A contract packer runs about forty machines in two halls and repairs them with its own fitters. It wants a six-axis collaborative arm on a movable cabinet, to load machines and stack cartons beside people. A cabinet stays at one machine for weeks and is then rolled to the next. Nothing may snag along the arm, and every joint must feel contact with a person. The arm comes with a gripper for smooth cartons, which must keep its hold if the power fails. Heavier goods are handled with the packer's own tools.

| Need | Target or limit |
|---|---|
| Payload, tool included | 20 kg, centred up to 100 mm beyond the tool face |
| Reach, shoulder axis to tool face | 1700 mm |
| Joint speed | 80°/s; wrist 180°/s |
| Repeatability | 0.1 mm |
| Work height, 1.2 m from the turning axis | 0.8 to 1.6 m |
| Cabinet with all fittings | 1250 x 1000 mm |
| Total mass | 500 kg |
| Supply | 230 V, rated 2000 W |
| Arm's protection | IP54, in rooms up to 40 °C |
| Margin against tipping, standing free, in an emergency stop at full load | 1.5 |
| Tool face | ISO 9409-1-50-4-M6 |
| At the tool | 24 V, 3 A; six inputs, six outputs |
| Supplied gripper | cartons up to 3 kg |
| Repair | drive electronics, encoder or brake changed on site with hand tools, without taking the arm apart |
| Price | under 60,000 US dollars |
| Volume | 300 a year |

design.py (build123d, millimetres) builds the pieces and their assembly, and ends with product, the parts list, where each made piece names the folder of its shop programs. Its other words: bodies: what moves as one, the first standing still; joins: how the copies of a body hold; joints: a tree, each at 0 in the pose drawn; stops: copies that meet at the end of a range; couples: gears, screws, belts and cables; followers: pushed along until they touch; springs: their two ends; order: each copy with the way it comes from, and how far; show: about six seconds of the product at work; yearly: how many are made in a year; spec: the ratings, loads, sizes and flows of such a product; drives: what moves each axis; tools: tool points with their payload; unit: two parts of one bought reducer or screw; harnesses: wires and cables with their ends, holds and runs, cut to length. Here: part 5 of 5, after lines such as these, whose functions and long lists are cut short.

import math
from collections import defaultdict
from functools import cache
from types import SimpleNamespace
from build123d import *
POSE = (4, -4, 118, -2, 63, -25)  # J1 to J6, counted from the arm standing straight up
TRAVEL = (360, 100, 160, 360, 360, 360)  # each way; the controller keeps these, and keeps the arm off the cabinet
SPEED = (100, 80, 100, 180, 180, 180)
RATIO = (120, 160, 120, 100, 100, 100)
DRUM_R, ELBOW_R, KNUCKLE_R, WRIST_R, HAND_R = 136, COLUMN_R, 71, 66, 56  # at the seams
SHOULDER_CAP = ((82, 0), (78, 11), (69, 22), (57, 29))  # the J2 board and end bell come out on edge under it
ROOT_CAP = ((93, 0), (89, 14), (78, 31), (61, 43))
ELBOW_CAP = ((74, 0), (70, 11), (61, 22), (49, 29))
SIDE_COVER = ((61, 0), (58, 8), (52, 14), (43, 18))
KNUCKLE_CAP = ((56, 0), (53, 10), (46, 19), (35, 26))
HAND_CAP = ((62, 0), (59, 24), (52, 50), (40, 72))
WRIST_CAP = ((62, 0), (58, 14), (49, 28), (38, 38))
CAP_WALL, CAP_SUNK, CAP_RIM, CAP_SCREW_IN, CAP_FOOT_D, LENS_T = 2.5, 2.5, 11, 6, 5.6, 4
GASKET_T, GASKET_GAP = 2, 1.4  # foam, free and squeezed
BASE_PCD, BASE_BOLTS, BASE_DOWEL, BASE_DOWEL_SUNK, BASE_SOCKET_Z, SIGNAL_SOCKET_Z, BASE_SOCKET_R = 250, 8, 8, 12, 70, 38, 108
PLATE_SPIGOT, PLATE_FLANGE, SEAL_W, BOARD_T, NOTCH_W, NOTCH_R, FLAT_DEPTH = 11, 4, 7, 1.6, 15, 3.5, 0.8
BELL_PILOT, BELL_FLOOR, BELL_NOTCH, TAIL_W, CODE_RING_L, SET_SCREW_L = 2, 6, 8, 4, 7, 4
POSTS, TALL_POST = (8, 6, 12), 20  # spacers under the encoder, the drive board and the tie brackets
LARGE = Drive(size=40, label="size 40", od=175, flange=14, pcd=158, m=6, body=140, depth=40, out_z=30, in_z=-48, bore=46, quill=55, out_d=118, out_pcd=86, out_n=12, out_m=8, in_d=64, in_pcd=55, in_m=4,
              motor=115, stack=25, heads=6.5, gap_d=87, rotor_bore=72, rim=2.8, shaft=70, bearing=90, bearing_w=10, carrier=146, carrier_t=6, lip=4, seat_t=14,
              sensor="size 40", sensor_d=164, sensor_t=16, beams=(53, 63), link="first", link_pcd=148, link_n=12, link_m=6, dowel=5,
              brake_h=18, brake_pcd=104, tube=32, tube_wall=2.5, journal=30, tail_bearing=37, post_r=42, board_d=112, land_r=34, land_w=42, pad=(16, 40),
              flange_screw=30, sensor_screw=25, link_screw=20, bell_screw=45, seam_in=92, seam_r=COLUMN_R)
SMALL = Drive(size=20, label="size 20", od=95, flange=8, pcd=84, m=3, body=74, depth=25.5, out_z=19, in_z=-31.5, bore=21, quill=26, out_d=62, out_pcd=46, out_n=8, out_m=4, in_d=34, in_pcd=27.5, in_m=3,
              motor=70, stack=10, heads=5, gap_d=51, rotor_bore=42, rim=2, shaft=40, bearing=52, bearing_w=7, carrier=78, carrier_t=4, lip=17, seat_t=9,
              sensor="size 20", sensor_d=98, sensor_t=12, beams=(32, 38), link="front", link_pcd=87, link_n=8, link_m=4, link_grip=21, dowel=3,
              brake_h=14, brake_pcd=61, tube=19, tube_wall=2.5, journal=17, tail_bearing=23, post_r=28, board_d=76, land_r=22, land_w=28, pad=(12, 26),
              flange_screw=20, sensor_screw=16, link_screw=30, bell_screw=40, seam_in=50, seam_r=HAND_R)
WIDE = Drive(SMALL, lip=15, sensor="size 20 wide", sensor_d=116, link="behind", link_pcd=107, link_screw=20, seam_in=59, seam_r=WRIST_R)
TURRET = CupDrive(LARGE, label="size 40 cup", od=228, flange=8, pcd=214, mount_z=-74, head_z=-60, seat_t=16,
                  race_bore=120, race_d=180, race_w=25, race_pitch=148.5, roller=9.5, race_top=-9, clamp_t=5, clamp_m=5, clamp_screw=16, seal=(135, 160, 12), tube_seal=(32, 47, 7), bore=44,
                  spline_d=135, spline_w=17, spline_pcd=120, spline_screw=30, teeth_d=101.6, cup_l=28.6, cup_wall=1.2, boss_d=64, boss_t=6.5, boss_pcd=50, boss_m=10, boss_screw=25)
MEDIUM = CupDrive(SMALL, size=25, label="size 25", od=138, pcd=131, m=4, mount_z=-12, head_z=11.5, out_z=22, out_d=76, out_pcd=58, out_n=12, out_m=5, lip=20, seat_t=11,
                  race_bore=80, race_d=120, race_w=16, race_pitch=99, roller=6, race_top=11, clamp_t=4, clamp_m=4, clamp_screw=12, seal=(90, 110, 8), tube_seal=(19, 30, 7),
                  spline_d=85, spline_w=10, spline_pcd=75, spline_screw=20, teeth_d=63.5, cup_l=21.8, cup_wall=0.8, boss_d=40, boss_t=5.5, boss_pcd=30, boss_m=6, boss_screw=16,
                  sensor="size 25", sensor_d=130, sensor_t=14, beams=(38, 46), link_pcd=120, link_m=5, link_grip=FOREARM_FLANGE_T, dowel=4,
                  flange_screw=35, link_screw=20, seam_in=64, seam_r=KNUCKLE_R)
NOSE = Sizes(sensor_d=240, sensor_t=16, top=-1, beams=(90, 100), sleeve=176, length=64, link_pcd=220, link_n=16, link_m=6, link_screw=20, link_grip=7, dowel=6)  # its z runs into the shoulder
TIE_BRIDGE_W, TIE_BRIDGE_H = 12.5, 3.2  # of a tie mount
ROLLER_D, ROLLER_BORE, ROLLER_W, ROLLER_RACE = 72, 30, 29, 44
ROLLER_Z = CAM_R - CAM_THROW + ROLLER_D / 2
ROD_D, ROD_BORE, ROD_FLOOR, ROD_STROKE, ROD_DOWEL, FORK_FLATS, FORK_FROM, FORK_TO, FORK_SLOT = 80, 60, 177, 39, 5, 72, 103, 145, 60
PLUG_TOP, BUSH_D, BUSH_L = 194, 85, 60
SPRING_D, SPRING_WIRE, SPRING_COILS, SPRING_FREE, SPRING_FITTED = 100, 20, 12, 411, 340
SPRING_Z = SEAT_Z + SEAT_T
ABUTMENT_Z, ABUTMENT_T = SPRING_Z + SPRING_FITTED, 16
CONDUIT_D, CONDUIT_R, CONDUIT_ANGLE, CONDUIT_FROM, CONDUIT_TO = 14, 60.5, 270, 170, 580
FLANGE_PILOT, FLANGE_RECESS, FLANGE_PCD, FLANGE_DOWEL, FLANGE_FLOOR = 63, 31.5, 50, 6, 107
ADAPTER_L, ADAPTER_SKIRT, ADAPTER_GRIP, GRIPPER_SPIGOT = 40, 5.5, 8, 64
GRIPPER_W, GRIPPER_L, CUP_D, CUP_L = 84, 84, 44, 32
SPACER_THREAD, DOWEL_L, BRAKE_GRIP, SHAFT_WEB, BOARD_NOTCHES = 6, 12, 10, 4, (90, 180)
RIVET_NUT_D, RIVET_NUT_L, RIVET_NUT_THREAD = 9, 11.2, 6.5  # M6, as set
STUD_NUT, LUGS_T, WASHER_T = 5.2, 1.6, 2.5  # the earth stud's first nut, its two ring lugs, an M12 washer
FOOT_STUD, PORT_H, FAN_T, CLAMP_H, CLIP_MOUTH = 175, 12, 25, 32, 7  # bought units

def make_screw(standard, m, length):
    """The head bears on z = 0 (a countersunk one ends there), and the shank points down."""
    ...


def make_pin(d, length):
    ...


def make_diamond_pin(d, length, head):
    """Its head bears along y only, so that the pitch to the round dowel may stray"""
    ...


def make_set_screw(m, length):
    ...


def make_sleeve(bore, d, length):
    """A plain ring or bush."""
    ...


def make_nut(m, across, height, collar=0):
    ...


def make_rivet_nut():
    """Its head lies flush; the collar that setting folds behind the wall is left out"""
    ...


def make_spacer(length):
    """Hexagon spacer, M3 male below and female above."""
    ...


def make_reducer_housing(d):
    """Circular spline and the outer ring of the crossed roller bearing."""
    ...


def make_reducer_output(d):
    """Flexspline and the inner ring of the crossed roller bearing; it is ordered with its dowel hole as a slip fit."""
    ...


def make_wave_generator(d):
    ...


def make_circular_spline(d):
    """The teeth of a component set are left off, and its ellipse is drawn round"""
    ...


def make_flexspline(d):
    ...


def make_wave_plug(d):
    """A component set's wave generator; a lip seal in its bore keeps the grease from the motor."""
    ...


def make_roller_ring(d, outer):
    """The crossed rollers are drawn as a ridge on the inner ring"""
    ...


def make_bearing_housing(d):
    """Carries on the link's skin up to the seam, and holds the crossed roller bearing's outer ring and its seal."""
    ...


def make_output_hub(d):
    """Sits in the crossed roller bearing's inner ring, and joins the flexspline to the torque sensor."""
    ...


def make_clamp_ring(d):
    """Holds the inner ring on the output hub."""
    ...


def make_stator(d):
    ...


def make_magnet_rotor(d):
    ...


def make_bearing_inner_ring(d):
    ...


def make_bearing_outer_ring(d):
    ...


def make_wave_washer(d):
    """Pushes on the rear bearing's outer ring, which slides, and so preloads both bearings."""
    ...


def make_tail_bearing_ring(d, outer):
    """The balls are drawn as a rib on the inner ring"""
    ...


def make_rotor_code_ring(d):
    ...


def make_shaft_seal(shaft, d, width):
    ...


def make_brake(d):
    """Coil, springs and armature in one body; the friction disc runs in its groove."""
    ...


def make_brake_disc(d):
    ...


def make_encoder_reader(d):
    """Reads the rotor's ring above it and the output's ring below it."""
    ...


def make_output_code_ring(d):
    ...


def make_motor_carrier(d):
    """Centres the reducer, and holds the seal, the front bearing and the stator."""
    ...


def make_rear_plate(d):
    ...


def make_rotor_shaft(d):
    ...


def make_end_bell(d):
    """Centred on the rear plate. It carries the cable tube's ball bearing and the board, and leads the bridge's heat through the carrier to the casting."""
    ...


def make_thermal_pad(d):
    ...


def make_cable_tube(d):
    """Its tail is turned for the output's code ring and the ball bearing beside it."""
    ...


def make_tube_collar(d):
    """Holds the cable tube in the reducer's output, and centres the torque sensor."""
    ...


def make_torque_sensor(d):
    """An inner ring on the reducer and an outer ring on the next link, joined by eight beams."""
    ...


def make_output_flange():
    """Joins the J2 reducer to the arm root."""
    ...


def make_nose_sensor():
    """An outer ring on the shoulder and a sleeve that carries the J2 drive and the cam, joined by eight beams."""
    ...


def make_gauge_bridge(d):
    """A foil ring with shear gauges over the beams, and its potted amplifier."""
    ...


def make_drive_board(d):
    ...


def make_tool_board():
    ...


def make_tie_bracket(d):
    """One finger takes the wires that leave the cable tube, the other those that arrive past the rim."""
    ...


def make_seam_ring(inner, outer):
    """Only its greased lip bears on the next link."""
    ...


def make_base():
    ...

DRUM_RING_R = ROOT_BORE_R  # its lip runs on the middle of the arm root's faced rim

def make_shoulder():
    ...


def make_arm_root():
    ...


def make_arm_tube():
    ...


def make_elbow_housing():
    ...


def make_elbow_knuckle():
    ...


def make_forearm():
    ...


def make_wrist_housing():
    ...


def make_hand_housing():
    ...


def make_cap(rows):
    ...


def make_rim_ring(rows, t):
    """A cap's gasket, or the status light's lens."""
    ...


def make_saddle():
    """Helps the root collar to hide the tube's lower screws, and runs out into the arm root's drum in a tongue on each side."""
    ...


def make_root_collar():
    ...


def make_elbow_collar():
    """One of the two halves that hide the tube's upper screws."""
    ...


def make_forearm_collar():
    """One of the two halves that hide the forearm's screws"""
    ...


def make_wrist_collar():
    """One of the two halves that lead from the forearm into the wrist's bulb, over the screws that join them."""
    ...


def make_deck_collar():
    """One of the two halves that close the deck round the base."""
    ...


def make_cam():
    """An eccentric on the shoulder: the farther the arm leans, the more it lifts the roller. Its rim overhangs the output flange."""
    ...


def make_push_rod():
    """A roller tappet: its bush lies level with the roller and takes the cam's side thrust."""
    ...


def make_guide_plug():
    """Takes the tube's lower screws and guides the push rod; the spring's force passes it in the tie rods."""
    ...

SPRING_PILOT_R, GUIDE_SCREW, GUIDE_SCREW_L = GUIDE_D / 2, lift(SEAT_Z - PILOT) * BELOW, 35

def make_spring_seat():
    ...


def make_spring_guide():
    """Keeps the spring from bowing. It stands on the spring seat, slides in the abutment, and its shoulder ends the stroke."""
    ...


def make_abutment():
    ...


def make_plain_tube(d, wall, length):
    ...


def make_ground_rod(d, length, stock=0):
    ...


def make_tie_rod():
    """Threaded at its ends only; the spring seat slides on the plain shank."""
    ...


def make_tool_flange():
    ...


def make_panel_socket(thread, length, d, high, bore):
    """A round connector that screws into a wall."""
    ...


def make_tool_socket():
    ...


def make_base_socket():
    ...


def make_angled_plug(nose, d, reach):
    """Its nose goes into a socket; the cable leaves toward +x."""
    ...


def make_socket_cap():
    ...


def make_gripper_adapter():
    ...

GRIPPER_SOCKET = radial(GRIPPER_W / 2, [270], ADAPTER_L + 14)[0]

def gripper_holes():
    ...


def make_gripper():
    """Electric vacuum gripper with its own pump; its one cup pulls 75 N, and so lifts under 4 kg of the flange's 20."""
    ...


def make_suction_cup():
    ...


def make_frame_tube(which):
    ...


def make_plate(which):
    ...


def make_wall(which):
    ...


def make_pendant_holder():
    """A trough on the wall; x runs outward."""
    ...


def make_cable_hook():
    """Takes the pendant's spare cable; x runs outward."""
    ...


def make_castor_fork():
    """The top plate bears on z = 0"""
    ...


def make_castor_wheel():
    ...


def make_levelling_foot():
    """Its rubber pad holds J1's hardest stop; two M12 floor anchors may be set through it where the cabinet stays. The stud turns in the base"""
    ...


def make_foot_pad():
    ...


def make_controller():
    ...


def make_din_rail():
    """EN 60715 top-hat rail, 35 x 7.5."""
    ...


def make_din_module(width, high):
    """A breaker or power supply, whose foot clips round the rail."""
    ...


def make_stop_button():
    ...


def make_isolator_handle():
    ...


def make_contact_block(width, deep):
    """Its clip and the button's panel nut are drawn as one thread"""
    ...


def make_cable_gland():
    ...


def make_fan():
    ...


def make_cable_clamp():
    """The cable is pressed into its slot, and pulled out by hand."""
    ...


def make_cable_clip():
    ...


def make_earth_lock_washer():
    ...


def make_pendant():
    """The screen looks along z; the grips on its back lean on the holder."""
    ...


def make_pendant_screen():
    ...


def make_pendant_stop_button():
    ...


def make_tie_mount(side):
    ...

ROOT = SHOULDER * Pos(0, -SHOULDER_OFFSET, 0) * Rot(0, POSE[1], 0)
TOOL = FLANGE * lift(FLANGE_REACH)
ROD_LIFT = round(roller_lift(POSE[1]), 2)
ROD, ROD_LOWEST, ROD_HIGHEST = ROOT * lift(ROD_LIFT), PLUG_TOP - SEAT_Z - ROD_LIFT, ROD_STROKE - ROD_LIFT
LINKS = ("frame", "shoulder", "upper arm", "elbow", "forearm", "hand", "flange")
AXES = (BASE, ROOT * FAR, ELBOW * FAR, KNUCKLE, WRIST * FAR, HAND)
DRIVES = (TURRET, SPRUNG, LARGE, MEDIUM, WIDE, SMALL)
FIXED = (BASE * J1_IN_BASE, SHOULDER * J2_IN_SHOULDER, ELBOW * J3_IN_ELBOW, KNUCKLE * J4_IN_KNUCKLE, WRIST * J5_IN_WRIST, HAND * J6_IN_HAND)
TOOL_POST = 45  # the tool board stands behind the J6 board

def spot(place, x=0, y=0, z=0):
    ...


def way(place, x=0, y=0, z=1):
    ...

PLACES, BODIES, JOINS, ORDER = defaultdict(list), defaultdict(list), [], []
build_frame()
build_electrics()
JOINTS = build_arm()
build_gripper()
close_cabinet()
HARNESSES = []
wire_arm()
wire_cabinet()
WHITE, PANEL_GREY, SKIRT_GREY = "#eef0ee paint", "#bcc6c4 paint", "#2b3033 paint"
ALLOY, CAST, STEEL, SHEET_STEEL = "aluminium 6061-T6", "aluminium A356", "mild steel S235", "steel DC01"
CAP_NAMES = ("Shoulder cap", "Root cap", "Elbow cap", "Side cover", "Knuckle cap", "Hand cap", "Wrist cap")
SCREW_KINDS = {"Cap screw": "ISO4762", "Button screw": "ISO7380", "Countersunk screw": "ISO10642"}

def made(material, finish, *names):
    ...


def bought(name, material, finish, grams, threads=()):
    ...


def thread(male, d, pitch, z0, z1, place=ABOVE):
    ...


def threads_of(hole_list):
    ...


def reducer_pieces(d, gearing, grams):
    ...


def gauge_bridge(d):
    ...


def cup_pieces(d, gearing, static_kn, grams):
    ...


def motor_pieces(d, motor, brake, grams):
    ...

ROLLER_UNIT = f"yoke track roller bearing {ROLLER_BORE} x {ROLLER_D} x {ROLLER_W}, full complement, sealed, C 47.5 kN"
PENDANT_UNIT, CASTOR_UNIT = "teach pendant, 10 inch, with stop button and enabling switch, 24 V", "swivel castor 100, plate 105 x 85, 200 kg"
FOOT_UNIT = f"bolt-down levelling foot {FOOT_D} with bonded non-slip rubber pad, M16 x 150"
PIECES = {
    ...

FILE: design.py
    **made("foam", "black rubber", *[f"{name} gasket" for name in CAP_NAMES]),  # closed-cell EPDM
    **made("rubber NBR", "#c9cfd2 rubber", "Drum seam ring", *[f"Seam ring {d.sensor}" for d in DRIVES]),
    **made("acrylic", "#e2ebe6 plastic", "Light ring"),
    **made("stainless steel 304", "stainless steel", "Large tie bracket", "Small tie bracket"),
    **made("FR4", "green plastic", "Large drive board", "Small drive board", "Tool board"),
    **made(STEEL, PANEL_GREY, "Floor plate", "Arm plate", "Corner post", "Post", "Long rail", "Cross rail", "Left brace", "Right brace"),
    **made(STEEL, SKIRT_GREY, "Ballast", "Cable hook"),
    **made("aluminium 5052-H32", "#6f7574 paint", "Deck"),
    **made("galvanised steel DX51D", "zinc steel", "Shelf"),
    **made(SHEET_STEEL, PANEL_GREY, "Upper panel", "Panel tongue", "Lower panel", "Bottom panel", "Left wall", "End wall"),
    **made(SHEET_STEEL, SKIRT_GREY, "Side skirt", "Left skirt"),
    **made(SHEET_STEEL, "#5a666e paint", "Pendant holder"),
    **cup_pieces(TURRET, "120 to 1, 382 N m", 100, (850, 340, 510, 1506, 1114, 85, 12)),
    **reducer_pieces(LARGE, "160 (J2) or 120 (J3) to 1, 382 N m", (5400, 1600, 440)),
    **cup_pieces(MEDIUM, "100 to 1, 87 N m", 42, (210, 84, 126, 402, 298, 35, 5)),
    **reducer_pieces(SMALL, "100 to 1, 52 N m", (970, 286, 78)),
    **motor_pieces(LARGE, "4.3 N m at 25 A and 2130 rpm, peak 11.2 N m", "6 N m", (955, 330, 720, 130, 80, 60, 30, 25, 45, 60, 4.5, 3.5)),
    **motor_pieces(SMALL, "0.8 N m at 7.2 A and 3000 rpm, peak 1.8 N m", "0.8 N m", (220, 43, 220, 50, 19, 14, 10, 12, 24, 22, 2.5, 2)),
    # the drives' bolt circles carry their torque by friction, and need this class; the arm's screws go in with thread locker, the caps' with a nylon patch, neither listed as a join
    **{name: {"bought": f"{standard} {name.split()[-1]} {12.9 if standard == 'ISO4762' else 10.9}", "finish": "zinc steel"} for name in PLACES for kind, standard in SCREW_KINDS.items() if name.startswith(kind)},
    **{name: {"bought": f"ISO2338 {name.split()[-1]}"} for name in PLACES if name.startswith("Dowel")},
    **{f"Nut M{m}": {"bought": f"ISO4032 M{m}"} for m in (3, 6, 16)},
    **{f"Spacer M3x{length}": bought(f"hexagon standoff, male and female, M3 x {length}", "brass", "nickel", round(0.2 * length, 1), [thread(True, 3, 0.5, 0, -SPACER_THREAD), thread(False, 3, 0.5, length, max(length - SPACER_THREAD, 1))])
       for length in (*POSTS, TALL_POST, TOOL_POST)},
    **{f"Lock nut M{m}": {"bought": f"ISO10511 M{m}"} for m in (4, 6, 10)},
    "Shoulder gauge bridge": gauge_bridge(NOSE),
    "Set screw": {"bought": f"ISO4026 M3x{SET_SCREW_L}"},
    "Diamond pin": bought("diamond locating pin 8 x 20, press shank", "hardened steel", "bright steel", 6.5),
    **{name: {**bought(f"self-adhesive thermal gap pad {d.pad[1]} x {d.pad[0]}, 6 W/m K", "silicone rubber", "grey rubber", grams), "flexible": True}
       for name, d, grams in (("Thermal pad", LARGE, 2.5), ("Small thermal pad", SMALL, 1.2))},
    "Washer M12": {"bought": "ISO7089 M12"},
    "Rivet nut": bought("blind rivet nut M6, small countersunk head, sheet 0.5-3", "steel", "zinc steel", 3.4, [thread(False, 6, 1, RIVET_NUT_THREAD - RIVET_NUT_L, -RIVET_NUT_L)]),
    "Earth stud": {"bought": "ISO7380 M6x20", "finish": "zinc steel"},
    "Earth screw": {"bought": "ISO4762 M6x12"},
    "Earth lock washer": bought("toothed lock washer DIN 6797 A 6.4", "spring steel", "zinc steel", 0.3),
    "Cam roller": bought(ROLLER_UNIT, "bearing steel", "bright steel", 530),
    "Cam roller inner ring": bought(ROLLER_UNIT, "bearing steel", "bright steel", 170),
    "Lower rod bush": bought(f"wrapped bush {ROD_D} x {BUSH_D} x {BUSH_L}, PTFE lined", "steel-backed bronze", "bronze", 290),
    "Base socket": bought("M23 power panel socket, 5 + PE, 28 A, with leads", "brass", "nickel", 60, [thread(True, 20, 1.5, 0, -12)]),
    "Signal socket": bought("M12 panel socket, 5 pins, screened, with leads", "brass", "nickel", 12, [thread(True, 12, 1, 0, -8)]),
    "Tool socket": bought("M12 panel socket, 8 pins, 2 A, with potted leads", "brass", "nickel", 12, [thread(True, 12, 1, 0, -8), thread(False, 12, 1, 5, 1)]),
    "Socket cap": bought("M12 sealing cap", "PA6", "black plastic", 2, [thread(True, 12, 1, 5, 1)]),
    "Flange plug": bought("M12 angled plug, 8 pins", "TPU", "black plastic", 18, [thread(True, 12, 1, 5, 1)]),
    "Gripper plug": bought("M8 angled plug, 8 pins", "TPU", "black plastic", 9, [thread(True, 8, 1, 5, 1)]),

    "Tie mount": bought("self-adhesive cable tie mount 12.5", "PA6", "white plastic", 0.5),
    "Wall tie mount": bought("self-adhesive cable tie mount 28", "PA6", "white plastic", 1.2),
    "Gripper": bought("electric vacuum gripper with a check valve that keeps its vacuum without power, 24 V 0.6 A", "aluminium", "#c5cdcc paint", 820, threads_of(gripper_holes()) + [thread(False, 8, 1, 0, -4, GRIPPER_SOCKET)]),
    "Suction cup": bought("bellows vacuum cup 44 with M10 fitting", "aluminium and silicone", "#b4c2c0 plastic", 22, [thread(True, 10, 1.5, 0, -8)]),
    "Castor fork": bought(CASTOR_UNIT, "steel", "zinc steel", 620),
    "Castor wheel": bought(CASTOR_UNIT, "PA6", "dark grey plastic", 230),
    "Levelling foot": bought(FOOT_UNIT, "steel", "zinc steel", 900, [thread(True, 16, 2, 34, FOOT_STUD)]),
    "Foot pad": bought(FOOT_UNIT, "rubber NBR", "black rubber", 55),
    "Controller": bought("robot controller, 230 V 2000 W, 48 V output fused at 32 A, with timed two-channel safety relays and brake resistor", "steel", "dark grey paint", 13000),
    "DIN rail": bought("top-hat rail 35 x 7.5 x 230", "steel", "zinc steel", 80),
    "Breaker": bought("two-pole circuit breaker C10, 230 V, with rail clip", "PA6", "light grey plastic", 230),
    "Power supply": bought("power supply 230 V to 24 V 1.5 A, with rail clip", "PC", "dark grey plastic", 130),
    "Isolator": bought("two-pole isolator switch, 230 V 20 A", "PA6", "black plastic", 110, [thread(False, 22, 1, 0, -16)]),
    "Isolator handle": bought("lockable isolator handle, 22 mm", "PA6", "red plastic", 40, [thread(True, 22, 1, 0, -16)]),
    "Stop button": bought("emergency stop button 40, twist release, 22 mm", "PA6", "#b3202c plastic", 40, [thread(True, 22, 1, 0, -16)]),
    "Stop contacts": bought("stop button contact block, 2 NC, 24 V 3 A", "PA6", "black plastic", 35, [thread(False, 22, 1, 0, -16)]),
    "Mains inlet": bought("round mains inlet, 3 poles, 230 V 16 A", "PA6", "blue plastic", 35, [thread(True, 20, 1.5, 0, -12)]),
    "Cable gland": bought("cable gland M20, for 6 to 10 mm", "PA6", "black plastic", 12, [thread(True, 20, 1.5, 0, -10)]),
    "Lock nut M20": bought("gland lock nut M20 x 1.5", "brass", "nickel", 8, [thread(False, 20, 1.5, 0, 5)]),
    "Fan": bought("filter fan 120 x 25, 24 V 4 W", "PBT-GF30", "black plastic", 160),
    "Cable clamp": bought("snap-in cable clamp block for 8 mm", "PP", "black plastic", 70),
    "Cable clip": bought("open snap-in cable clip for 8 mm", "PA6", "black plastic", 2),
    "Pendant": bought(PENDANT_UNIT, "PC-ABS", "#66706f plastic", 900),
    "Pendant screen": bought(PENDANT_UNIT, "glass", "#30393c plastic", 90),
    "Pendant stop button": bought(PENDANT_UNIT, "PA6", "#b3202c plastic", 15),
}
# Rated and peak N m: the lesser of the reducer's rating and motor x ratio x 0.6; the J3 board limits its current to 39 A.
# Stretched level, with 20 kg centred 100 mm beyond the flange, J2 holds 237 N m beside the spring's 592, J3 287 and J5 47; a load farther out must be lighter.
TORQUES = ((310, 802), (382, 841), (310, 484), (48, 107), (48, 107), (48, 107))

if __name__ == "__main__":
    assembly = Compound(children=[
        *[place * make_plate("floor plate") for place in PLACES["Floor plate"]],  # Floor plate
        *[place * make_frame_tube("corner post") for place in PLACES["Corner post"]],  # Corner post
        *[place * make_frame_tube("long rail") for place in PLACES["Long rail"]],  # Long rail
        *[place * make_frame_tube("post") for place in PLACES["Post"]],  # Post
        *[place * make_frame_tube("left brace") for place in PLACES["Left brace"]],  # Left brace
        *[place * make_frame_tube("right brace") for place in PLACES["Right brace"]],  # Right brace
        *[place * make_frame_tube("cross rail") for place in PLACES["Cross rail"]],  # Cross rail
        *[place * make_plate("arm plate") for place in PLACES["Arm plate"]],  # Arm plate
        *[place * make_wall("end wall") for place in PLACES["End wall"]],  # End wall
        *[place * make_rivet_nut() for place in PLACES["Rivet nut"]],  # Rivet nut
        *[place * make_pin(8, 20) for place in PLACES["Dowel 8x20"]],  # Dowel 8x20
        *[place * make_diamond_pin(BASE_DOWEL, 20, 8) for place in PLACES["Diamond pin"]],  # Diamond pin
        *[place * make_castor_fork() for place in PLACES["Castor fork"]],  # Castor fork
        *[place * make_castor_wheel() for place in PLACES["Castor wheel"]],  # Castor wheel
        *[place * make_screw("ISO4762", 8, 16) for place in PLACES["Cap screw M8x16"]],  # Cap screw M8x16
        *[place * make_levelling_foot() for place in PLACES["Levelling foot"]],  # Levelling foot
        *[place * make_foot_pad() for place in PLACES["Foot pad"]],  # Foot pad
        *[place * make_nut(16, 24, 14.8) for place in PLACES["Nut M16"]],  # Nut M16
        *[place * make_plate("ballast") for place in PLACES["Ballast"]],  # Ballast
        *[place * make_plain_tube(24, 5.5, WASHER_T) for place in PLACES["Washer M12"]],  # Washer M12
        *[place * make_screw("ISO4762", 12, 55) for place in PLACES["Cap screw M12x55"]],  # Cap screw M12x55
        *[place * make_stop_button() for place in PLACES["Stop button"]],  # Stop button
        *[place * make_contact_block(30, 44) for place in PLACES["Stop contacts"]],  # Stop contacts
        *[place * make_isolator_handle() for place in PLACES["Isolator handle"]],  # Isolator handle
        *[place * make_contact_block(46, 60) for place in PLACES["Isolator"]],  # Isolator
        *[place * make_panel_socket(20, 12, 28, 18, 22) for place in PLACES["Mains inlet"]],  # Mains inlet
        *[place * make_nut(20, 26, 5) for place in PLACES["Lock nut M20"]],  # Lock nut M20
        *[place * make_fan() for place in PLACES["Fan"]],  # Fan
        *[place * make_screw("ISO7380", 4, 35) for place in PLACES["Button screw M4x35"]],  # Button screw M4x35
        *[place * make_nut(4, 7, 3.2, 1.8) for place in PLACES["Lock nut M4"]],  # Lock nut M4
        *[place * make_tie_mount(28) for place in PLACES["Wall tie mount"]],  # Wall tie mount
        *[place * make_screw("ISO7380", 6, 20) for place in PLACES["Earth stud"]],  # Earth stud
        *[place * make_earth_lock_washer() for place in PLACES["Earth lock washer"]],  # Earth lock washer
        *[place * make_nut(6, 10, STUD_NUT) for place in PLACES["Nut M6"]],  # Nut M6
        *[place * make_nut(6, 10, 5.2, 1.8) for place in PLACES["Lock nut M6"]],  # Lock nut M6
        *[place * make_plate("shelf") for place in PLACES["Shelf"]],  # Shelf
        *[place * make_screw("ISO7380", 6, 16) for place in PLACES["Button screw M6x16"]],  # Button screw M6x16
        *[place * make_din_rail() for place in PLACES["DIN rail"]],  # DIN rail
        *[place * make_din_module(36, 50) for place in PLACES["Breaker"]],  # Breaker
        *[place * make_din_module(35, 44) for place in PLACES["Power supply"]],  # Power supply
        *[place * make_screw("ISO4762", 6, 12) for place in PLACES["Earth screw"]],  # Earth screw
        *[place * make_controller() for place in PLACES["Controller"]],  # Controller
        *[place * make_plate("deck") for place in PLACES["Deck"]],  # Deck
        *[place * make_screw("ISO10642", 6, 25) for place in PLACES["Countersunk screw M6x25"]],  # Countersunk screw M6x25
        *[place * make_base() for place in PLACES["Base"]],  # Base
        *[place * make_base_socket() for place in PLACES["Base socket"]],  # Base socket
        *[place * make_panel_socket(12, 8, 16, 5, 12) for place in PLACES["Signal socket"]],  # Signal socket
        *[place * make_screw("ISO4762", 12, 30) for place in PLACES["Cap screw M12x30"]],  # Cap screw M12x30
        *[place * make_deck_collar() for place in PLACES["Deck collar"]],  # Deck collar
        *[place * make_screw("ISO4762", 4, 10) for place in PLACES["Cap screw M4x10"]],  # Cap screw M4x10
        *[place * make_motor_carrier(TURRET) for place in PLACES["Motor carrier size 40 cup"]],  # Motor carrier size 40 cup
        *[place * make_wave_plug(TURRET) for place in PLACES["Wave generator size 40 cup"]],  # Wave generator size 40 cup
        *[place * make_shaft_seal(*TURRET.tube_seal) for place in PLACES["Tube seal size 40"]],  # Tube seal size 40
        *[place * make_circular_spline(TURRET) for place in PLACES["Circular spline size 40"]],  # Circular spline size 40
        *[place * make_output_hub(TURRET) for place in PLACES["Output hub size 40"]],  # Output hub size 40
        *[place * make_roller_ring(TURRET, outer=True) for place in PLACES["Crossed roller outer ring size 40"]],  # Crossed roller outer ring size 40
        *[place * make_roller_ring(TURRET, outer=False) for place in PLACES["Crossed roller inner ring size 40"]],  # Crossed roller inner ring size 40
        *[place * make_clamp_ring(TURRET) for place in PLACES["Clamp ring size 40"]],  # Clamp ring size 40
        *[place * make_flexspline(TURRET) for place in PLACES["Flexspline size 40"]],  # Flexspline size 40
        *[place * make_bearing_housing(TURRET) for place in PLACES["Bearing housing size 40"]],  # Bearing housing size 40
        *[place * make_shaft_seal(*TURRET.seal) for place in PLACES["Output seal size 40"]],  # Output seal size 40
        *[place * make_screw("ISO4762", 10, 25) for place in PLACES["Cap screw M10x25"]],  # Cap screw M10x25
        *[place * make_cable_tube(TURRET) for place in PLACES["Cable tube size 40 cup"]],  # Cable tube size 40 cup
        *[place * make_motor_carrier(LARGE) for place in PLACES["Motor carrier size 40"]],  # Motor carrier size 40
        *[place * make_shaft_seal(LARGE.shaft, LARGE.bearing, SEAL_W) for place in PLACES["Shaft seal size 40"]],  # Shaft seal size 40
        *[place * make_rotor_shaft(LARGE) for place in PLACES["Rotor shaft size 40"]],  # Rotor shaft size 40
        *[place * make_magnet_rotor(LARGE) for place in PLACES["Magnet rotor size 40"]],  # Magnet rotor size 40
        *[place * make_rear_plate(LARGE) for place in PLACES["Rear plate size 40"]],  # Rear plate size 40
        *[place * make_bearing_outer_ring(LARGE) for place in PLACES["Bearing outer ring size 40"]],  # Bearing outer ring size 40
        *[place * make_bearing_inner_ring(LARGE) for place in PLACES["Bearing inner ring size 40"]],  # Bearing inner ring size 40
        *[place * make_stator(LARGE) for place in PLACES["Stator size 40"]],  # Stator size 40
        *[place * make_wave_washer(LARGE) for place in PLACES["Wave washer size 40"]],  # Wave washer size 40
        *[place * make_screw("ISO10642", 3, 8) for place in PLACES["Countersunk screw M3x8"]],  # Countersunk screw M3x8
        *[place * make_reducer_housing(LARGE) for place in PLACES["Reducer housing size 40"]],  # Reducer housing size 40
        *[place * make_reducer_output(LARGE) for place in PLACES["Reducer output size 40"]],  # Reducer output size 40
        *[place * make_wave_generator(LARGE) for place in PLACES["Wave generator size 40"]],  # Wave generator size 40
        *[place * make_screw("ISO4762", 4, 8) for place in PLACES["Cap screw M4x8"]],  # Cap screw M4x8
        *[place * make_tube_collar(LARGE) for place in PLACES["Tube collar size 40"]],  # Tube collar size 40
        *[place * make_cable_tube(LARGE) for place in PLACES["Cable tube size 40"]],  # Cable tube size 40
        *[place * make_brake(LARGE) for place in PLACES["Brake size 40"]],  # Brake size 40
        *[place * make_brake_disc(LARGE) for place in PLACES["Brake disc size 40"]],  # Brake disc size 40
        *[place * make_screw("ISO4762", 3, 16) for place in PLACES["Cap screw M3x16"]],  # Cap screw M3x16
        *[place * make_rotor_code_ring(LARGE) for place in PLACES["Rotor code ring size 40"]],  # Rotor code ring size 40
        *[place * make_set_screw(3, SET_SCREW_L) for place in PLACES["Set screw"]],  # Set screw
        *[place * make_spacer(8) for place in PLACES["Spacer M3x8"]],  # Spacer M3x8
        *[place * make_encoder_reader(LARGE) for place in PLACES["Encoder reader size 40"]],  # Encoder reader size 40
        *[place * make_screw("ISO4762", 3, 6) for place in PLACES["Cap screw M3x6"]],  # Cap screw M3x6
        *[place * make_output_code_ring(LARGE) for place in PLACES["Output code ring size 40"]],  # Output code ring size 40
        *[place * make_end_bell(LARGE) for place in PLACES["End bell size 40"]],  # End bell size 40
        *[place * make_tail_bearing_ring(LARGE, outer=True) for place in PLACES["Tail bearing outer ring size 40"]],  # Tail bearing outer ring size 40
        *[place * make_tail_bearing_ring(LARGE, outer=False) for place in PLACES["Tail bearing inner ring size 40"]],  # Tail bearing inner ring size 40
        *[place * make_screw("ISO4762", 3, 45) for place in PLACES["Cap screw M3x45"]],  # Cap screw M3x45
        *[place * make_spacer(6) for place in PLACES["Spacer M3x6"]],  # Spacer M3x6
        *[place * make_thermal_pad(LARGE) for place in PLACES["Thermal pad"]],  # Thermal pad
        *[place * make_drive_board(LARGE) for place in PLACES["Large drive board"]],  # Large drive board
        *[place * make_spacer(12) for place in PLACES["Spacer M3x12"]],  # Spacer M3x12
        *[place * make_nut(3, 5.5, 2.4) for place in PLACES["Nut M3"]],  # Nut M3
        *[place * make_tie_bracket(LARGE) for place in PLACES["Large tie bracket"]],  # Large tie bracket
        *[place * make_pin(5, 12) for place in PLACES["Dowel 5x12"]],  # Dowel 5x12
        *[place * make_screw("ISO4762", 6, 30) for place in PLACES["Cap screw M6x30"]],  # Cap screw M6x30
        *[place * make_seam_ring(LARGE.seam_in, LARGE.seam_r) for place in PLACES["Seam ring size 40"]],  # Seam ring size 40
        *[place * make_shoulder() for place in PLACES["Shoulder"]],  # Shoulder
        *[place * make_torque_sensor(LARGE) for place in PLACES["Torque sensor size 40"]],  # Torque sensor size 40
        *[place * make_gauge_bridge(LARGE) for place in PLACES["Gauge bridge size 40"]],  # Gauge bridge size 40
        *[place * make_screw("ISO4762", 6, 20) for place in PLACES["Cap screw M6x20"]],  # Cap screw M6x20
        *[place * make_screw("ISO4762", 8, 25) for place in PLACES["Cap screw M8x25"]],  # Cap screw M8x25
        *[place * make_spacer(20) for place in PLACES["Spacer M3x20"]],  # Spacer M3x20
        *[place * make_nose_sensor() for place in PLACES["Shoulder torque sensor"]],  # Shoulder torque sensor
        *[place * make_gauge_bridge(NOSE) for place in PLACES["Shoulder gauge bridge"]],  # Shoulder gauge bridge
        *[place * make_output_flange() for place in PLACES["Output flange"]],  # Output flange
        *[place * make_cam() for place in PLACES["Cam"]],  # Cam
        *[place * make_screw("ISO4762", 6, 40) for place in PLACES["Cap screw M6x40"]],  # Cap screw M6x40
        *[place * make_seam_ring(DRUM_RING_R, DRUM_R) for place in PLACES["Drum seam ring"]],  # Drum seam ring
        *[place * make_arm_root() for place in PLACES["Arm root"]],  # Arm root
        *[place * make_guide_plug() for place in PLACES["Guide plug"]],  # Guide plug
        *[place * make_sleeve(ROD_D, BUSH_D, BUSH_L) for place in PLACES["Lower rod bush"]],  # Lower rod bush
        *[place * make_push_rod() for place in PLACES["Push rod"]],  # Push rod
        *[place * make_sleeve(ROLLER_RACE + 0.06, ROLLER_D, ROLLER_W - 1) for place in PLACES["Cam roller"]],  # Cam roller
        *[place * make_sleeve(ROLLER_BORE, ROLLER_RACE, ROLLER_W) for place in PLACES["Cam roller inner ring"]],  # Cam roller inner ring
        *[place * make_ground_rod(ROLLER_BORE, FORK_FLATS) for place in PLACES["Roller pin"]],  # Roller pin
        *[place * make_spring_seat() for place in PLACES["Spring seat"]],  # Spring seat
        *[place * make_tie_rod() for place in PLACES["Tie rod"]],  # Tie rod
        *[place * make_plain_tube(CONDUIT_D, 1, CONDUIT_TO - CONDUIT_FROM) for place in PLACES["Conduit"]],  # Conduit
        *[place * make_plain_tube(SPRING_D, SPRING_WIRE, SPRING_FITTED - ROD_LIFT) for place in PLACES["Compensator spring"]],  # Compensator spring
        *[place * make_abutment() for place in PLACES["Abutment"]],  # Abutment
        *[place * make_spring_guide() for place in PLACES["Spring guide"]],  # Spring guide
        *[place * make_screw("ISO4762", 8, GUIDE_SCREW_L) for place in PLACES["Cap screw M8x35"]],  # Cap screw M8x35
        *[place * make_nut(10, 16, 8.4, 3) for place in PLACES["Lock nut M10"]],  # Lock nut M10
        *[place * make_arm_tube() for place in PLACES["Arm tube"]],  # Arm tube
        *[place * make_pin(8, 12) for place in PLACES["Dowel 8x12"]],  # Dowel 8x12
        *[place * make_screw("ISO10642", 8, 25) for place in PLACES["Countersunk screw M8x25"]],  # Countersunk screw M8x25
        *[place * make_saddle() for place in PLACES["Saddle"]],  # Saddle
        *[place * make_root_collar() for place in PLACES["Root collar"]],  # Root collar
        *[place * make_elbow_housing() for place in PLACES["Elbow housing"]],  # Elbow housing
        *[place * make_screw("ISO7380", 6, 12) for place in PLACES["Button screw M6x12"]],  # Button screw M6x12
        *[place * make_elbow_collar() for place in PLACES["Elbow collar"]],  # Elbow collar
        *[place * make_elbow_knuckle() for place in PLACES["Elbow knuckle"]],  # Elbow knuckle
        *[place * make_motor_carrier(MEDIUM) for place in PLACES["Motor carrier size 25"]],  # Motor carrier size 25
        *[place * make_shaft_seal(SMALL.shaft, SMALL.bearing, SEAL_W) for place in PLACES["Shaft seal size 20"]],  # Shaft seal size 20
        *[place * make_rotor_shaft(SMALL) for place in PLACES["Rotor shaft size 20"]],  # Rotor shaft size 20
        *[place * make_magnet_rotor(SMALL) for place in PLACES["Magnet rotor size 20"]],  # Magnet rotor size 20
        *[place * make_rear_plate(SMALL) for place in PLACES["Rear plate size 20"]],  # Rear plate size 20
        *[place * make_bearing_outer_ring(SMALL) for place in PLACES["Bearing outer ring size 20"]],  # Bearing outer ring size 20
        *[place * make_bearing_inner_ring(SMALL) for place in PLACES["Bearing inner ring size 20"]],  # Bearing inner ring size 20
        *[place * make_stator(SMALL) for place in PLACES["Stator size 20"]],  # Stator size 20
        *[place * make_wave_washer(SMALL) for place in PLACES["Wave washer size 20"]],  # Wave washer size 20
        *[place * make_wave_plug(MEDIUM) for place in PLACES["Wave generator size 25"]],  # Wave generator size 25
        *[place * make_shaft_seal(*MEDIUM.tube_seal) for place in PLACES["Tube seal size 25"]],  # Tube seal size 25
        *[place * make_circular_spline(MEDIUM) for place in PLACES["Circular spline size 25"]],  # Circular spline size 25
        *[place * make_output_hub(MEDIUM) for place in PLACES["Output hub size 25"]],  # Output hub size 25
        *[place * make_roller_ring(MEDIUM, outer=True) for place in PLACES["Crossed roller outer ring size 25"]],  # Crossed roller outer ring size 25
        *[place * make_roller_ring(MEDIUM, outer=False) for place in PLACES["Crossed roller inner ring size 25"]],  # Crossed roller inner ring size 25
        *[place * make_clamp_ring(MEDIUM) for place in PLACES["Clamp ring size 25"]],  # Clamp ring size 25
        *[place * make_flexspline(MEDIUM) for place in PLACES["Flexspline size 25"]],  # Flexspline size 25
        *[place * make_bearing_housing(MEDIUM) for place in PLACES["Bearing housing size 25"]],  # Bearing housing size 25
        *[place * make_shaft_seal(*MEDIUM.seal) for place in PLACES["Output seal size 25"]],  # Output seal size 25
        *[place * make_screw("ISO4762", 4, 12) for place in PLACES["Cap screw M4x12"]],  # Cap screw M4x12
        *[place * make_screw("ISO4762", 3, 8) for place in PLACES["Cap screw M3x8"]],  # Cap screw M3x8
        *[place * make_tube_collar(SMALL) for place in PLACES["Tube collar size 20"]],  # Tube collar size 20
        *[place * make_cable_tube(MEDIUM) for place in PLACES["Cable tube size 25"]],  # Cable tube size 25
        *[place * make_brake(SMALL) for place in PLACES["Brake size 20"]],  # Brake size 20
        *[place * make_brake_disc(SMALL) for place in PLACES["Brake disc size 20"]],  # Brake disc size 20
        *[place * make_rotor_code_ring(SMALL) for place in PLACES["Rotor code ring size 20"]],  # Rotor code ring size 20
        *[place * make_encoder_reader(SMALL) for place in PLACES["Encoder reader size 20"]],  # Encoder reader size 20
        *[place * make_output_code_ring(SMALL) for place in PLACES["Output code ring size 20"]],  # Output code ring size 20
        *[place * make_end_bell(SMALL) for place in PLACES["End bell size 20"]],  # End bell size 20
        *[place * make_tail_bearing_ring(SMALL, outer=True) for place in PLACES["Tail bearing outer ring size 20"]],  # Tail bearing outer ring size 20
        *[place * make_tail_bearing_ring(SMALL, outer=False) for place in PLACES["Tail bearing inner ring size 20"]],  # Tail bearing inner ring size 20
        *[place * make_screw("ISO4762", 3, 40) for place in PLACES["Cap screw M3x40"]],  # Cap screw M3x40
        *[place * make_thermal_pad(SMALL) for place in PLACES["Small thermal pad"]],  # Small thermal pad
        *[place * make_drive_board(SMALL) for place in PLACES["Small drive board"]],  # Small drive board
        *[place * make_tie_bracket(SMALL) for place in PLACES["Small tie bracket"]],  # Small tie bracket
        *[place * make_pin(4, 12) for place in PLACES["Dowel 4x12"]],  # Dowel 4x12
        *[place * make_screw("ISO4762", 4, 35) for place in PLACES["Cap screw M4x35"]],  # Cap screw M4x35
        *[place * make_seam_ring(MEDIUM.seam_in, MEDIUM.seam_r) for place in PLACES["Seam ring size 25"]],  # Seam ring size 25
        *[place * make_forearm() for place in PLACES["Forearm"]],  # Forearm
        *[place * make_torque_sensor(MEDIUM) for place in PLACES["Torque sensor size 25"]],  # Torque sensor size 25
        *[place * make_gauge_bridge(MEDIUM) for place in PLACES["Gauge bridge size 25"]],  # Gauge bridge size 25
        *[place * make_screw("ISO4762", 5, 16) for place in PLACES["Cap screw M5x16"]],  # Cap screw M5x16
        *[place * make_screw("ISO4762", 5, 20) for place in PLACES["Cap screw M5x20"]],  # Cap screw M5x20
        *[place * make_forearm_collar() for place in PLACES["Forearm collar"]],  # Forearm collar
        *[place * make_wrist_housing() for place in PLACES["Wrist housing"]],  # Wrist housing
        *[place * make_screw("ISO10642", 5, 16) for place in PLACES["Countersunk screw M5x16"]],  # Countersunk screw M5x16
        *[place * make_wrist_collar() for place in PLACES["Wrist collar"]],  # Wrist collar
        *[place * make_motor_carrier(SMALL) for place in PLACES["Motor carrier size 20"]],  # Motor carrier size 20
        *[place * make_reducer_housing(SMALL) for place in PLACES["Reducer housing size 20"]],  # Reducer housing size 20
        *[place * make_reducer_output(SMALL) for place in PLACES["Reducer output size 20"]],  # Reducer output size 20
        *[place * make_wave_generator(SMALL) for place in PLACES["Wave generator size 20"]],  # Wave generator size 20
        *[place * make_cable_tube(SMALL) for place in PLACES["Cable tube size 20"]],  # Cable tube size 20
        *[place * make_pin(3, 12) for place in PLACES["Dowel 3x12"]],  # Dowel 3x12
        *[place * make_screw("ISO4762", 3, 20) for place in PLACES["Cap screw M3x20"]],  # Cap screw M3x20
        *[place * make_seam_ring(WIDE.seam_in, WIDE.seam_r) for place in PLACES["Seam ring size 20 wide"]],  # Seam ring size 20 wide
        *[place * make_hand_housing() for place in PLACES["Hand housing"]],  # Hand housing
        *[place * make_torque_sensor(WIDE) for place in PLACES["Torque sensor size 20 wide"]],  # Torque sensor size 20 wide
        *[place * make_gauge_bridge(SMALL) for place in PLACES["Gauge bridge size 20"]],  # Gauge bridge size 20
        *[place * make_screw("ISO4762", 4, 16) for place in PLACES["Cap screw M4x16"]],  # Cap screw M4x16
        *[place * make_screw("ISO4762", 4, 20) for place in PLACES["Cap screw M4x20"]],  # Cap screw M4x20
        *[place * make_spacer(45) for place in PLACES["Spacer M3x45"]],  # Spacer M3x45
        *[place * make_seam_ring(SMALL.seam_in, SMALL.seam_r) for place in PLACES["Seam ring size 20"]],  # Seam ring size 20
        *[place * make_tool_flange() for place in PLACES["Tool flange"]],  # Tool flange
        *[place * make_tie_mount(TIE_BRIDGE_W) for place in PLACES["Tie mount"]],  # Tie mount
        *[place * make_tool_socket() for place in PLACES["Tool socket"]],  # Tool socket
        *[place * make_torque_sensor(SMALL) for place in PLACES["Torque sensor size 20"]],  # Torque sensor size 20
        *[place * make_screw("ISO4762", 4, 30) for place in PLACES["Cap screw M4x30"]],  # Cap screw M4x30
        *[place * make_tool_board() for place in PLACES["Tool board"]],  # Tool board
        *[place * make_rim_ring(SHOULDER_CAP, GASKET_T) for place in PLACES["Shoulder cap gasket"]],  # Shoulder cap gasket
        *[place * make_cap(SHOULDER_CAP) for place in PLACES["Shoulder cap"]],  # Shoulder cap
        *[place * make_screw("ISO4762", 3, 10) for place in PLACES["Cap screw M3x10"]],  # Cap screw M3x10
        *[place * make_rim_ring(ROOT_CAP, GASKET_T) for place in PLACES["Root cap gasket"]],  # Root cap gasket
        *[place * make_cap(ROOT_CAP) for place in PLACES["Root cap"]],  # Root cap
        *[place * make_rim_ring(ELBOW_CAP, GASKET_T) for place in PLACES["Elbow cap gasket"]],  # Elbow cap gasket
        *[place * make_cap(ELBOW_CAP) for place in PLACES["Elbow cap"]],  # Elbow cap
        *[place * make_rim_ring(SIDE_COVER, GASKET_T) for place in PLACES["Side cover gasket"]],  # Side cover gasket
        *[place * make_cap(SIDE_COVER) for place in PLACES["Side cover"]],  # Side cover
        *[place * make_rim_ring(KNUCKLE_CAP, GASKET_T) for place in PLACES["Knuckle cap gasket"]],  # Knuckle cap gasket
        *[place * make_cap(KNUCKLE_CAP) for place in PLACES["Knuckle cap"]],  # Knuckle cap
        *[place * make_rim_ring(WRIST_CAP, GASKET_T) for place in PLACES["Wrist cap gasket"]],  # Wrist cap gasket
        *[place * make_cap(WRIST_CAP) for place in PLACES["Wrist cap"]],  # Wrist cap
        *[place * make_rim_ring(HAND_CAP, GASKET_T) for place in PLACES["Hand cap gasket"]],  # Hand cap gasket
        *[place * make_rim_ring(HAND_CAP, LENS_T) for place in PLACES["Light ring"]],  # Light ring
        *[place * make_cap(HAND_CAP) for place in PLACES["Hand cap"]],  # Hand cap
        *[place * make_gripper_adapter() for place in PLACES["Gripper adapter"]],  # Gripper adapter
        *[place * make_pin(6, 12) for place in PLACES["Dowel 6x12"]],  # Dowel 6x12
        *[place * make_screw("ISO4762", 6, 16) for place in PLACES["Cap screw M6x16"]],  # Cap screw M6x16
        *[place * make_gripper() for place in PLACES["Gripper"]],  # Gripper
        *[place * make_suction_cup() for place in PLACES["Suction cup"]],  # Suction cup
        *[place * make_socket_cap() for place in PLACES["Socket cap"]],  # Socket cap
        *[place * make_angled_plug(12, 15, 18) for place in PLACES["Flange plug"]],  # Flange plug
        *[place * make_angled_plug(8, 12, 18) for place in PLACES["Gripper plug"]],  # Gripper plug
        *[place * make_wall("left skirt") for place in PLACES["Left skirt"]],  # Left skirt
        *[place * make_cable_gland() for place in PLACES["Cable gland"]],  # Cable gland
        *[place * make_cable_hook() for place in PLACES["Cable hook"]],  # Cable hook
        *[place * make_wall("left wall") for place in PLACES["Left wall"]],  # Left wall
        *[place * make_pendant_holder() for place in PLACES["Pendant holder"]],  # Pendant holder
        *[place * make_cable_clamp() for place in PLACES["Cable clamp"]],  # Cable clamp
        *[place * make_screw("ISO4762", 4, 40) for place in PLACES["Cap screw M4x40"]],  # Cap screw M4x40
        *[place * make_cable_clip() for place in PLACES["Cable clip"]],  # Cable clip
        *[place * make_plate("upper panel") for place in PLACES["Upper panel"]],  # Upper panel
        *[place * make_plate("panel tongue") for place in PLACES["Panel tongue"]],  # Panel tongue
        *[place * make_plate("lower panel") for place in PLACES["Lower panel"]],  # Lower panel
        *[place * make_plate("side skirt") for place in PLACES["Side skirt"]],  # Side skirt
        *[place * make_plate("bottom panel") for place in PLACES["Bottom panel"]],  # Bottom panel
        *[place * make_pendant() for place in PLACES["Pendant"]],  # Pendant
        *[place * make_pendant_screen() for place in PLACES["Pendant screen"]],  # Pendant screen
        *[place * make_pendant_stop_button() for place in PLACES["Pendant stop button"]],  # Pendant stop button
    ])

product = {
    "name": "Six-axis collaborative arm, 20 kg at 1700 mm, on a movable cabinet",
    "yearly": 300,
    "pieces": PIECES,
    "bodies": dict(BODIES),  # castors, fan, buttons and isolator move as sold, but are listed with the frame
    "joins": JOINS,
    "joints": [*[{"name": f"J{n + 1}", "type": "hinge", "on": LINKS[n], "moves": LINKS[n + 1], "at": spot(FIXED[n], z=DRIVES[n].race_top - DRIVES[n].race_w / 2 if DRIVES[n].cup else DRIVES[n].out_z / 2), "axis": way(AXES[n]), "range": [-TRAVEL[n] - POSE[n], TRAVEL[n] - POSE[n]]} for n in range(6)],
               *[{"name": f"J{n + 1} rotor", "type": "hinge", "on": LINKS[n], "moves": f"J{n + 1} rotor", "at": spot(FIXED[n], z=DRIVES[n].stack_top), "axis": way(AXES[n])} for n in range(6)],
               {"name": "compensator", "type": "slide", "on": "upper arm", "moves": "push rod", "at": spot(ROOT, z=ROD_FLOOR), "axis": way(ROOT), "range": [ROD_LOWEST, ROD_HIGHEST]},
               {"name": "cam roller", "type": "hinge", "on": "push rod", "moves": "roller", "at": spot(ROD, z=ROLLER_Z), "axis": way(AXES[1])}],
    "stops": [{"joint": "compensator", "at": ROD_LOWEST, "between": ["Spring seat-1", "Guide plug-1"]}, {"joint": "compensator", "at": ROD_HIGHEST, "between": ["Spring guide-1", "Abutment-1"]}],
    "couples": [{"follows": f"J{n + 1} rotor", "drive": f"J{n + 1}", "ratio": -RATIO[n], "between": [parts.wave, parts.flexspline], "unit": True} for n, parts in enumerate(JOINTS)],
    "followers": [{"joint": "compensator", "between": ["Cam roller-1", "Cam-1"], "toward": -1}],
    "springs": [{"copy": "Compensator spring-1", "from": ["upper arm", spot(ROOT, z=ABUTMENT_Z)], "to": ["push rod", spot(ROD, z=SPRING_Z)]}],
    "drives": [{"joint": f"J{n + 1}", "by": [parts.stator, parts.rotor], "rated": TORQUES[n][0], "peak": TORQUES[n][1], "speed": SPEED[n], "brake": True} for n, parts in enumerate(JOINTS)],
    "tools": [{"on": "Tool flange-1", "at": spot(TOOL), "payload_kg": 20}],
    "harnesses": HARNESSES,
    "order": ORDER,
    "show": [{"move": {"J2": 12, "J3": 14, "J5": -23, "J6": 45}, "seconds": 1.2},
             {"move": {"J2": 0, "J3": -25, "J5": 28}, "seconds": 1},
             {"move": {"J1": -95, "J2": 45, "J3": -50, "J4": 40, "J5": 8, "J6": -180}, "seconds": 1.6},
             {"move": {"J2": 62, "J3": -38, "J4": 0, "J5": -21, "J6": -320}, "seconds": 1},
             {"move": {"J1": 0, "J2": 0, "J3": 0, "J5": 0, "J6": 0}, "seconds": 2}],
    "spec": {"grams": 414000, "volts": 230, "watts": 2000, "mates": [["Tool flange-1", f"PCD {FLANGE_PCD}"]],
             "flows": [{"of": "air", "bar": -0.6, "in": spot(TOOL, z=ADAPTER_L + GRIPPER_L + CUP_L - 4), "out": spot(TOOL, z=ADAPTER_L + GRIPPER_L - 9.5), "bore": 4}]},
}
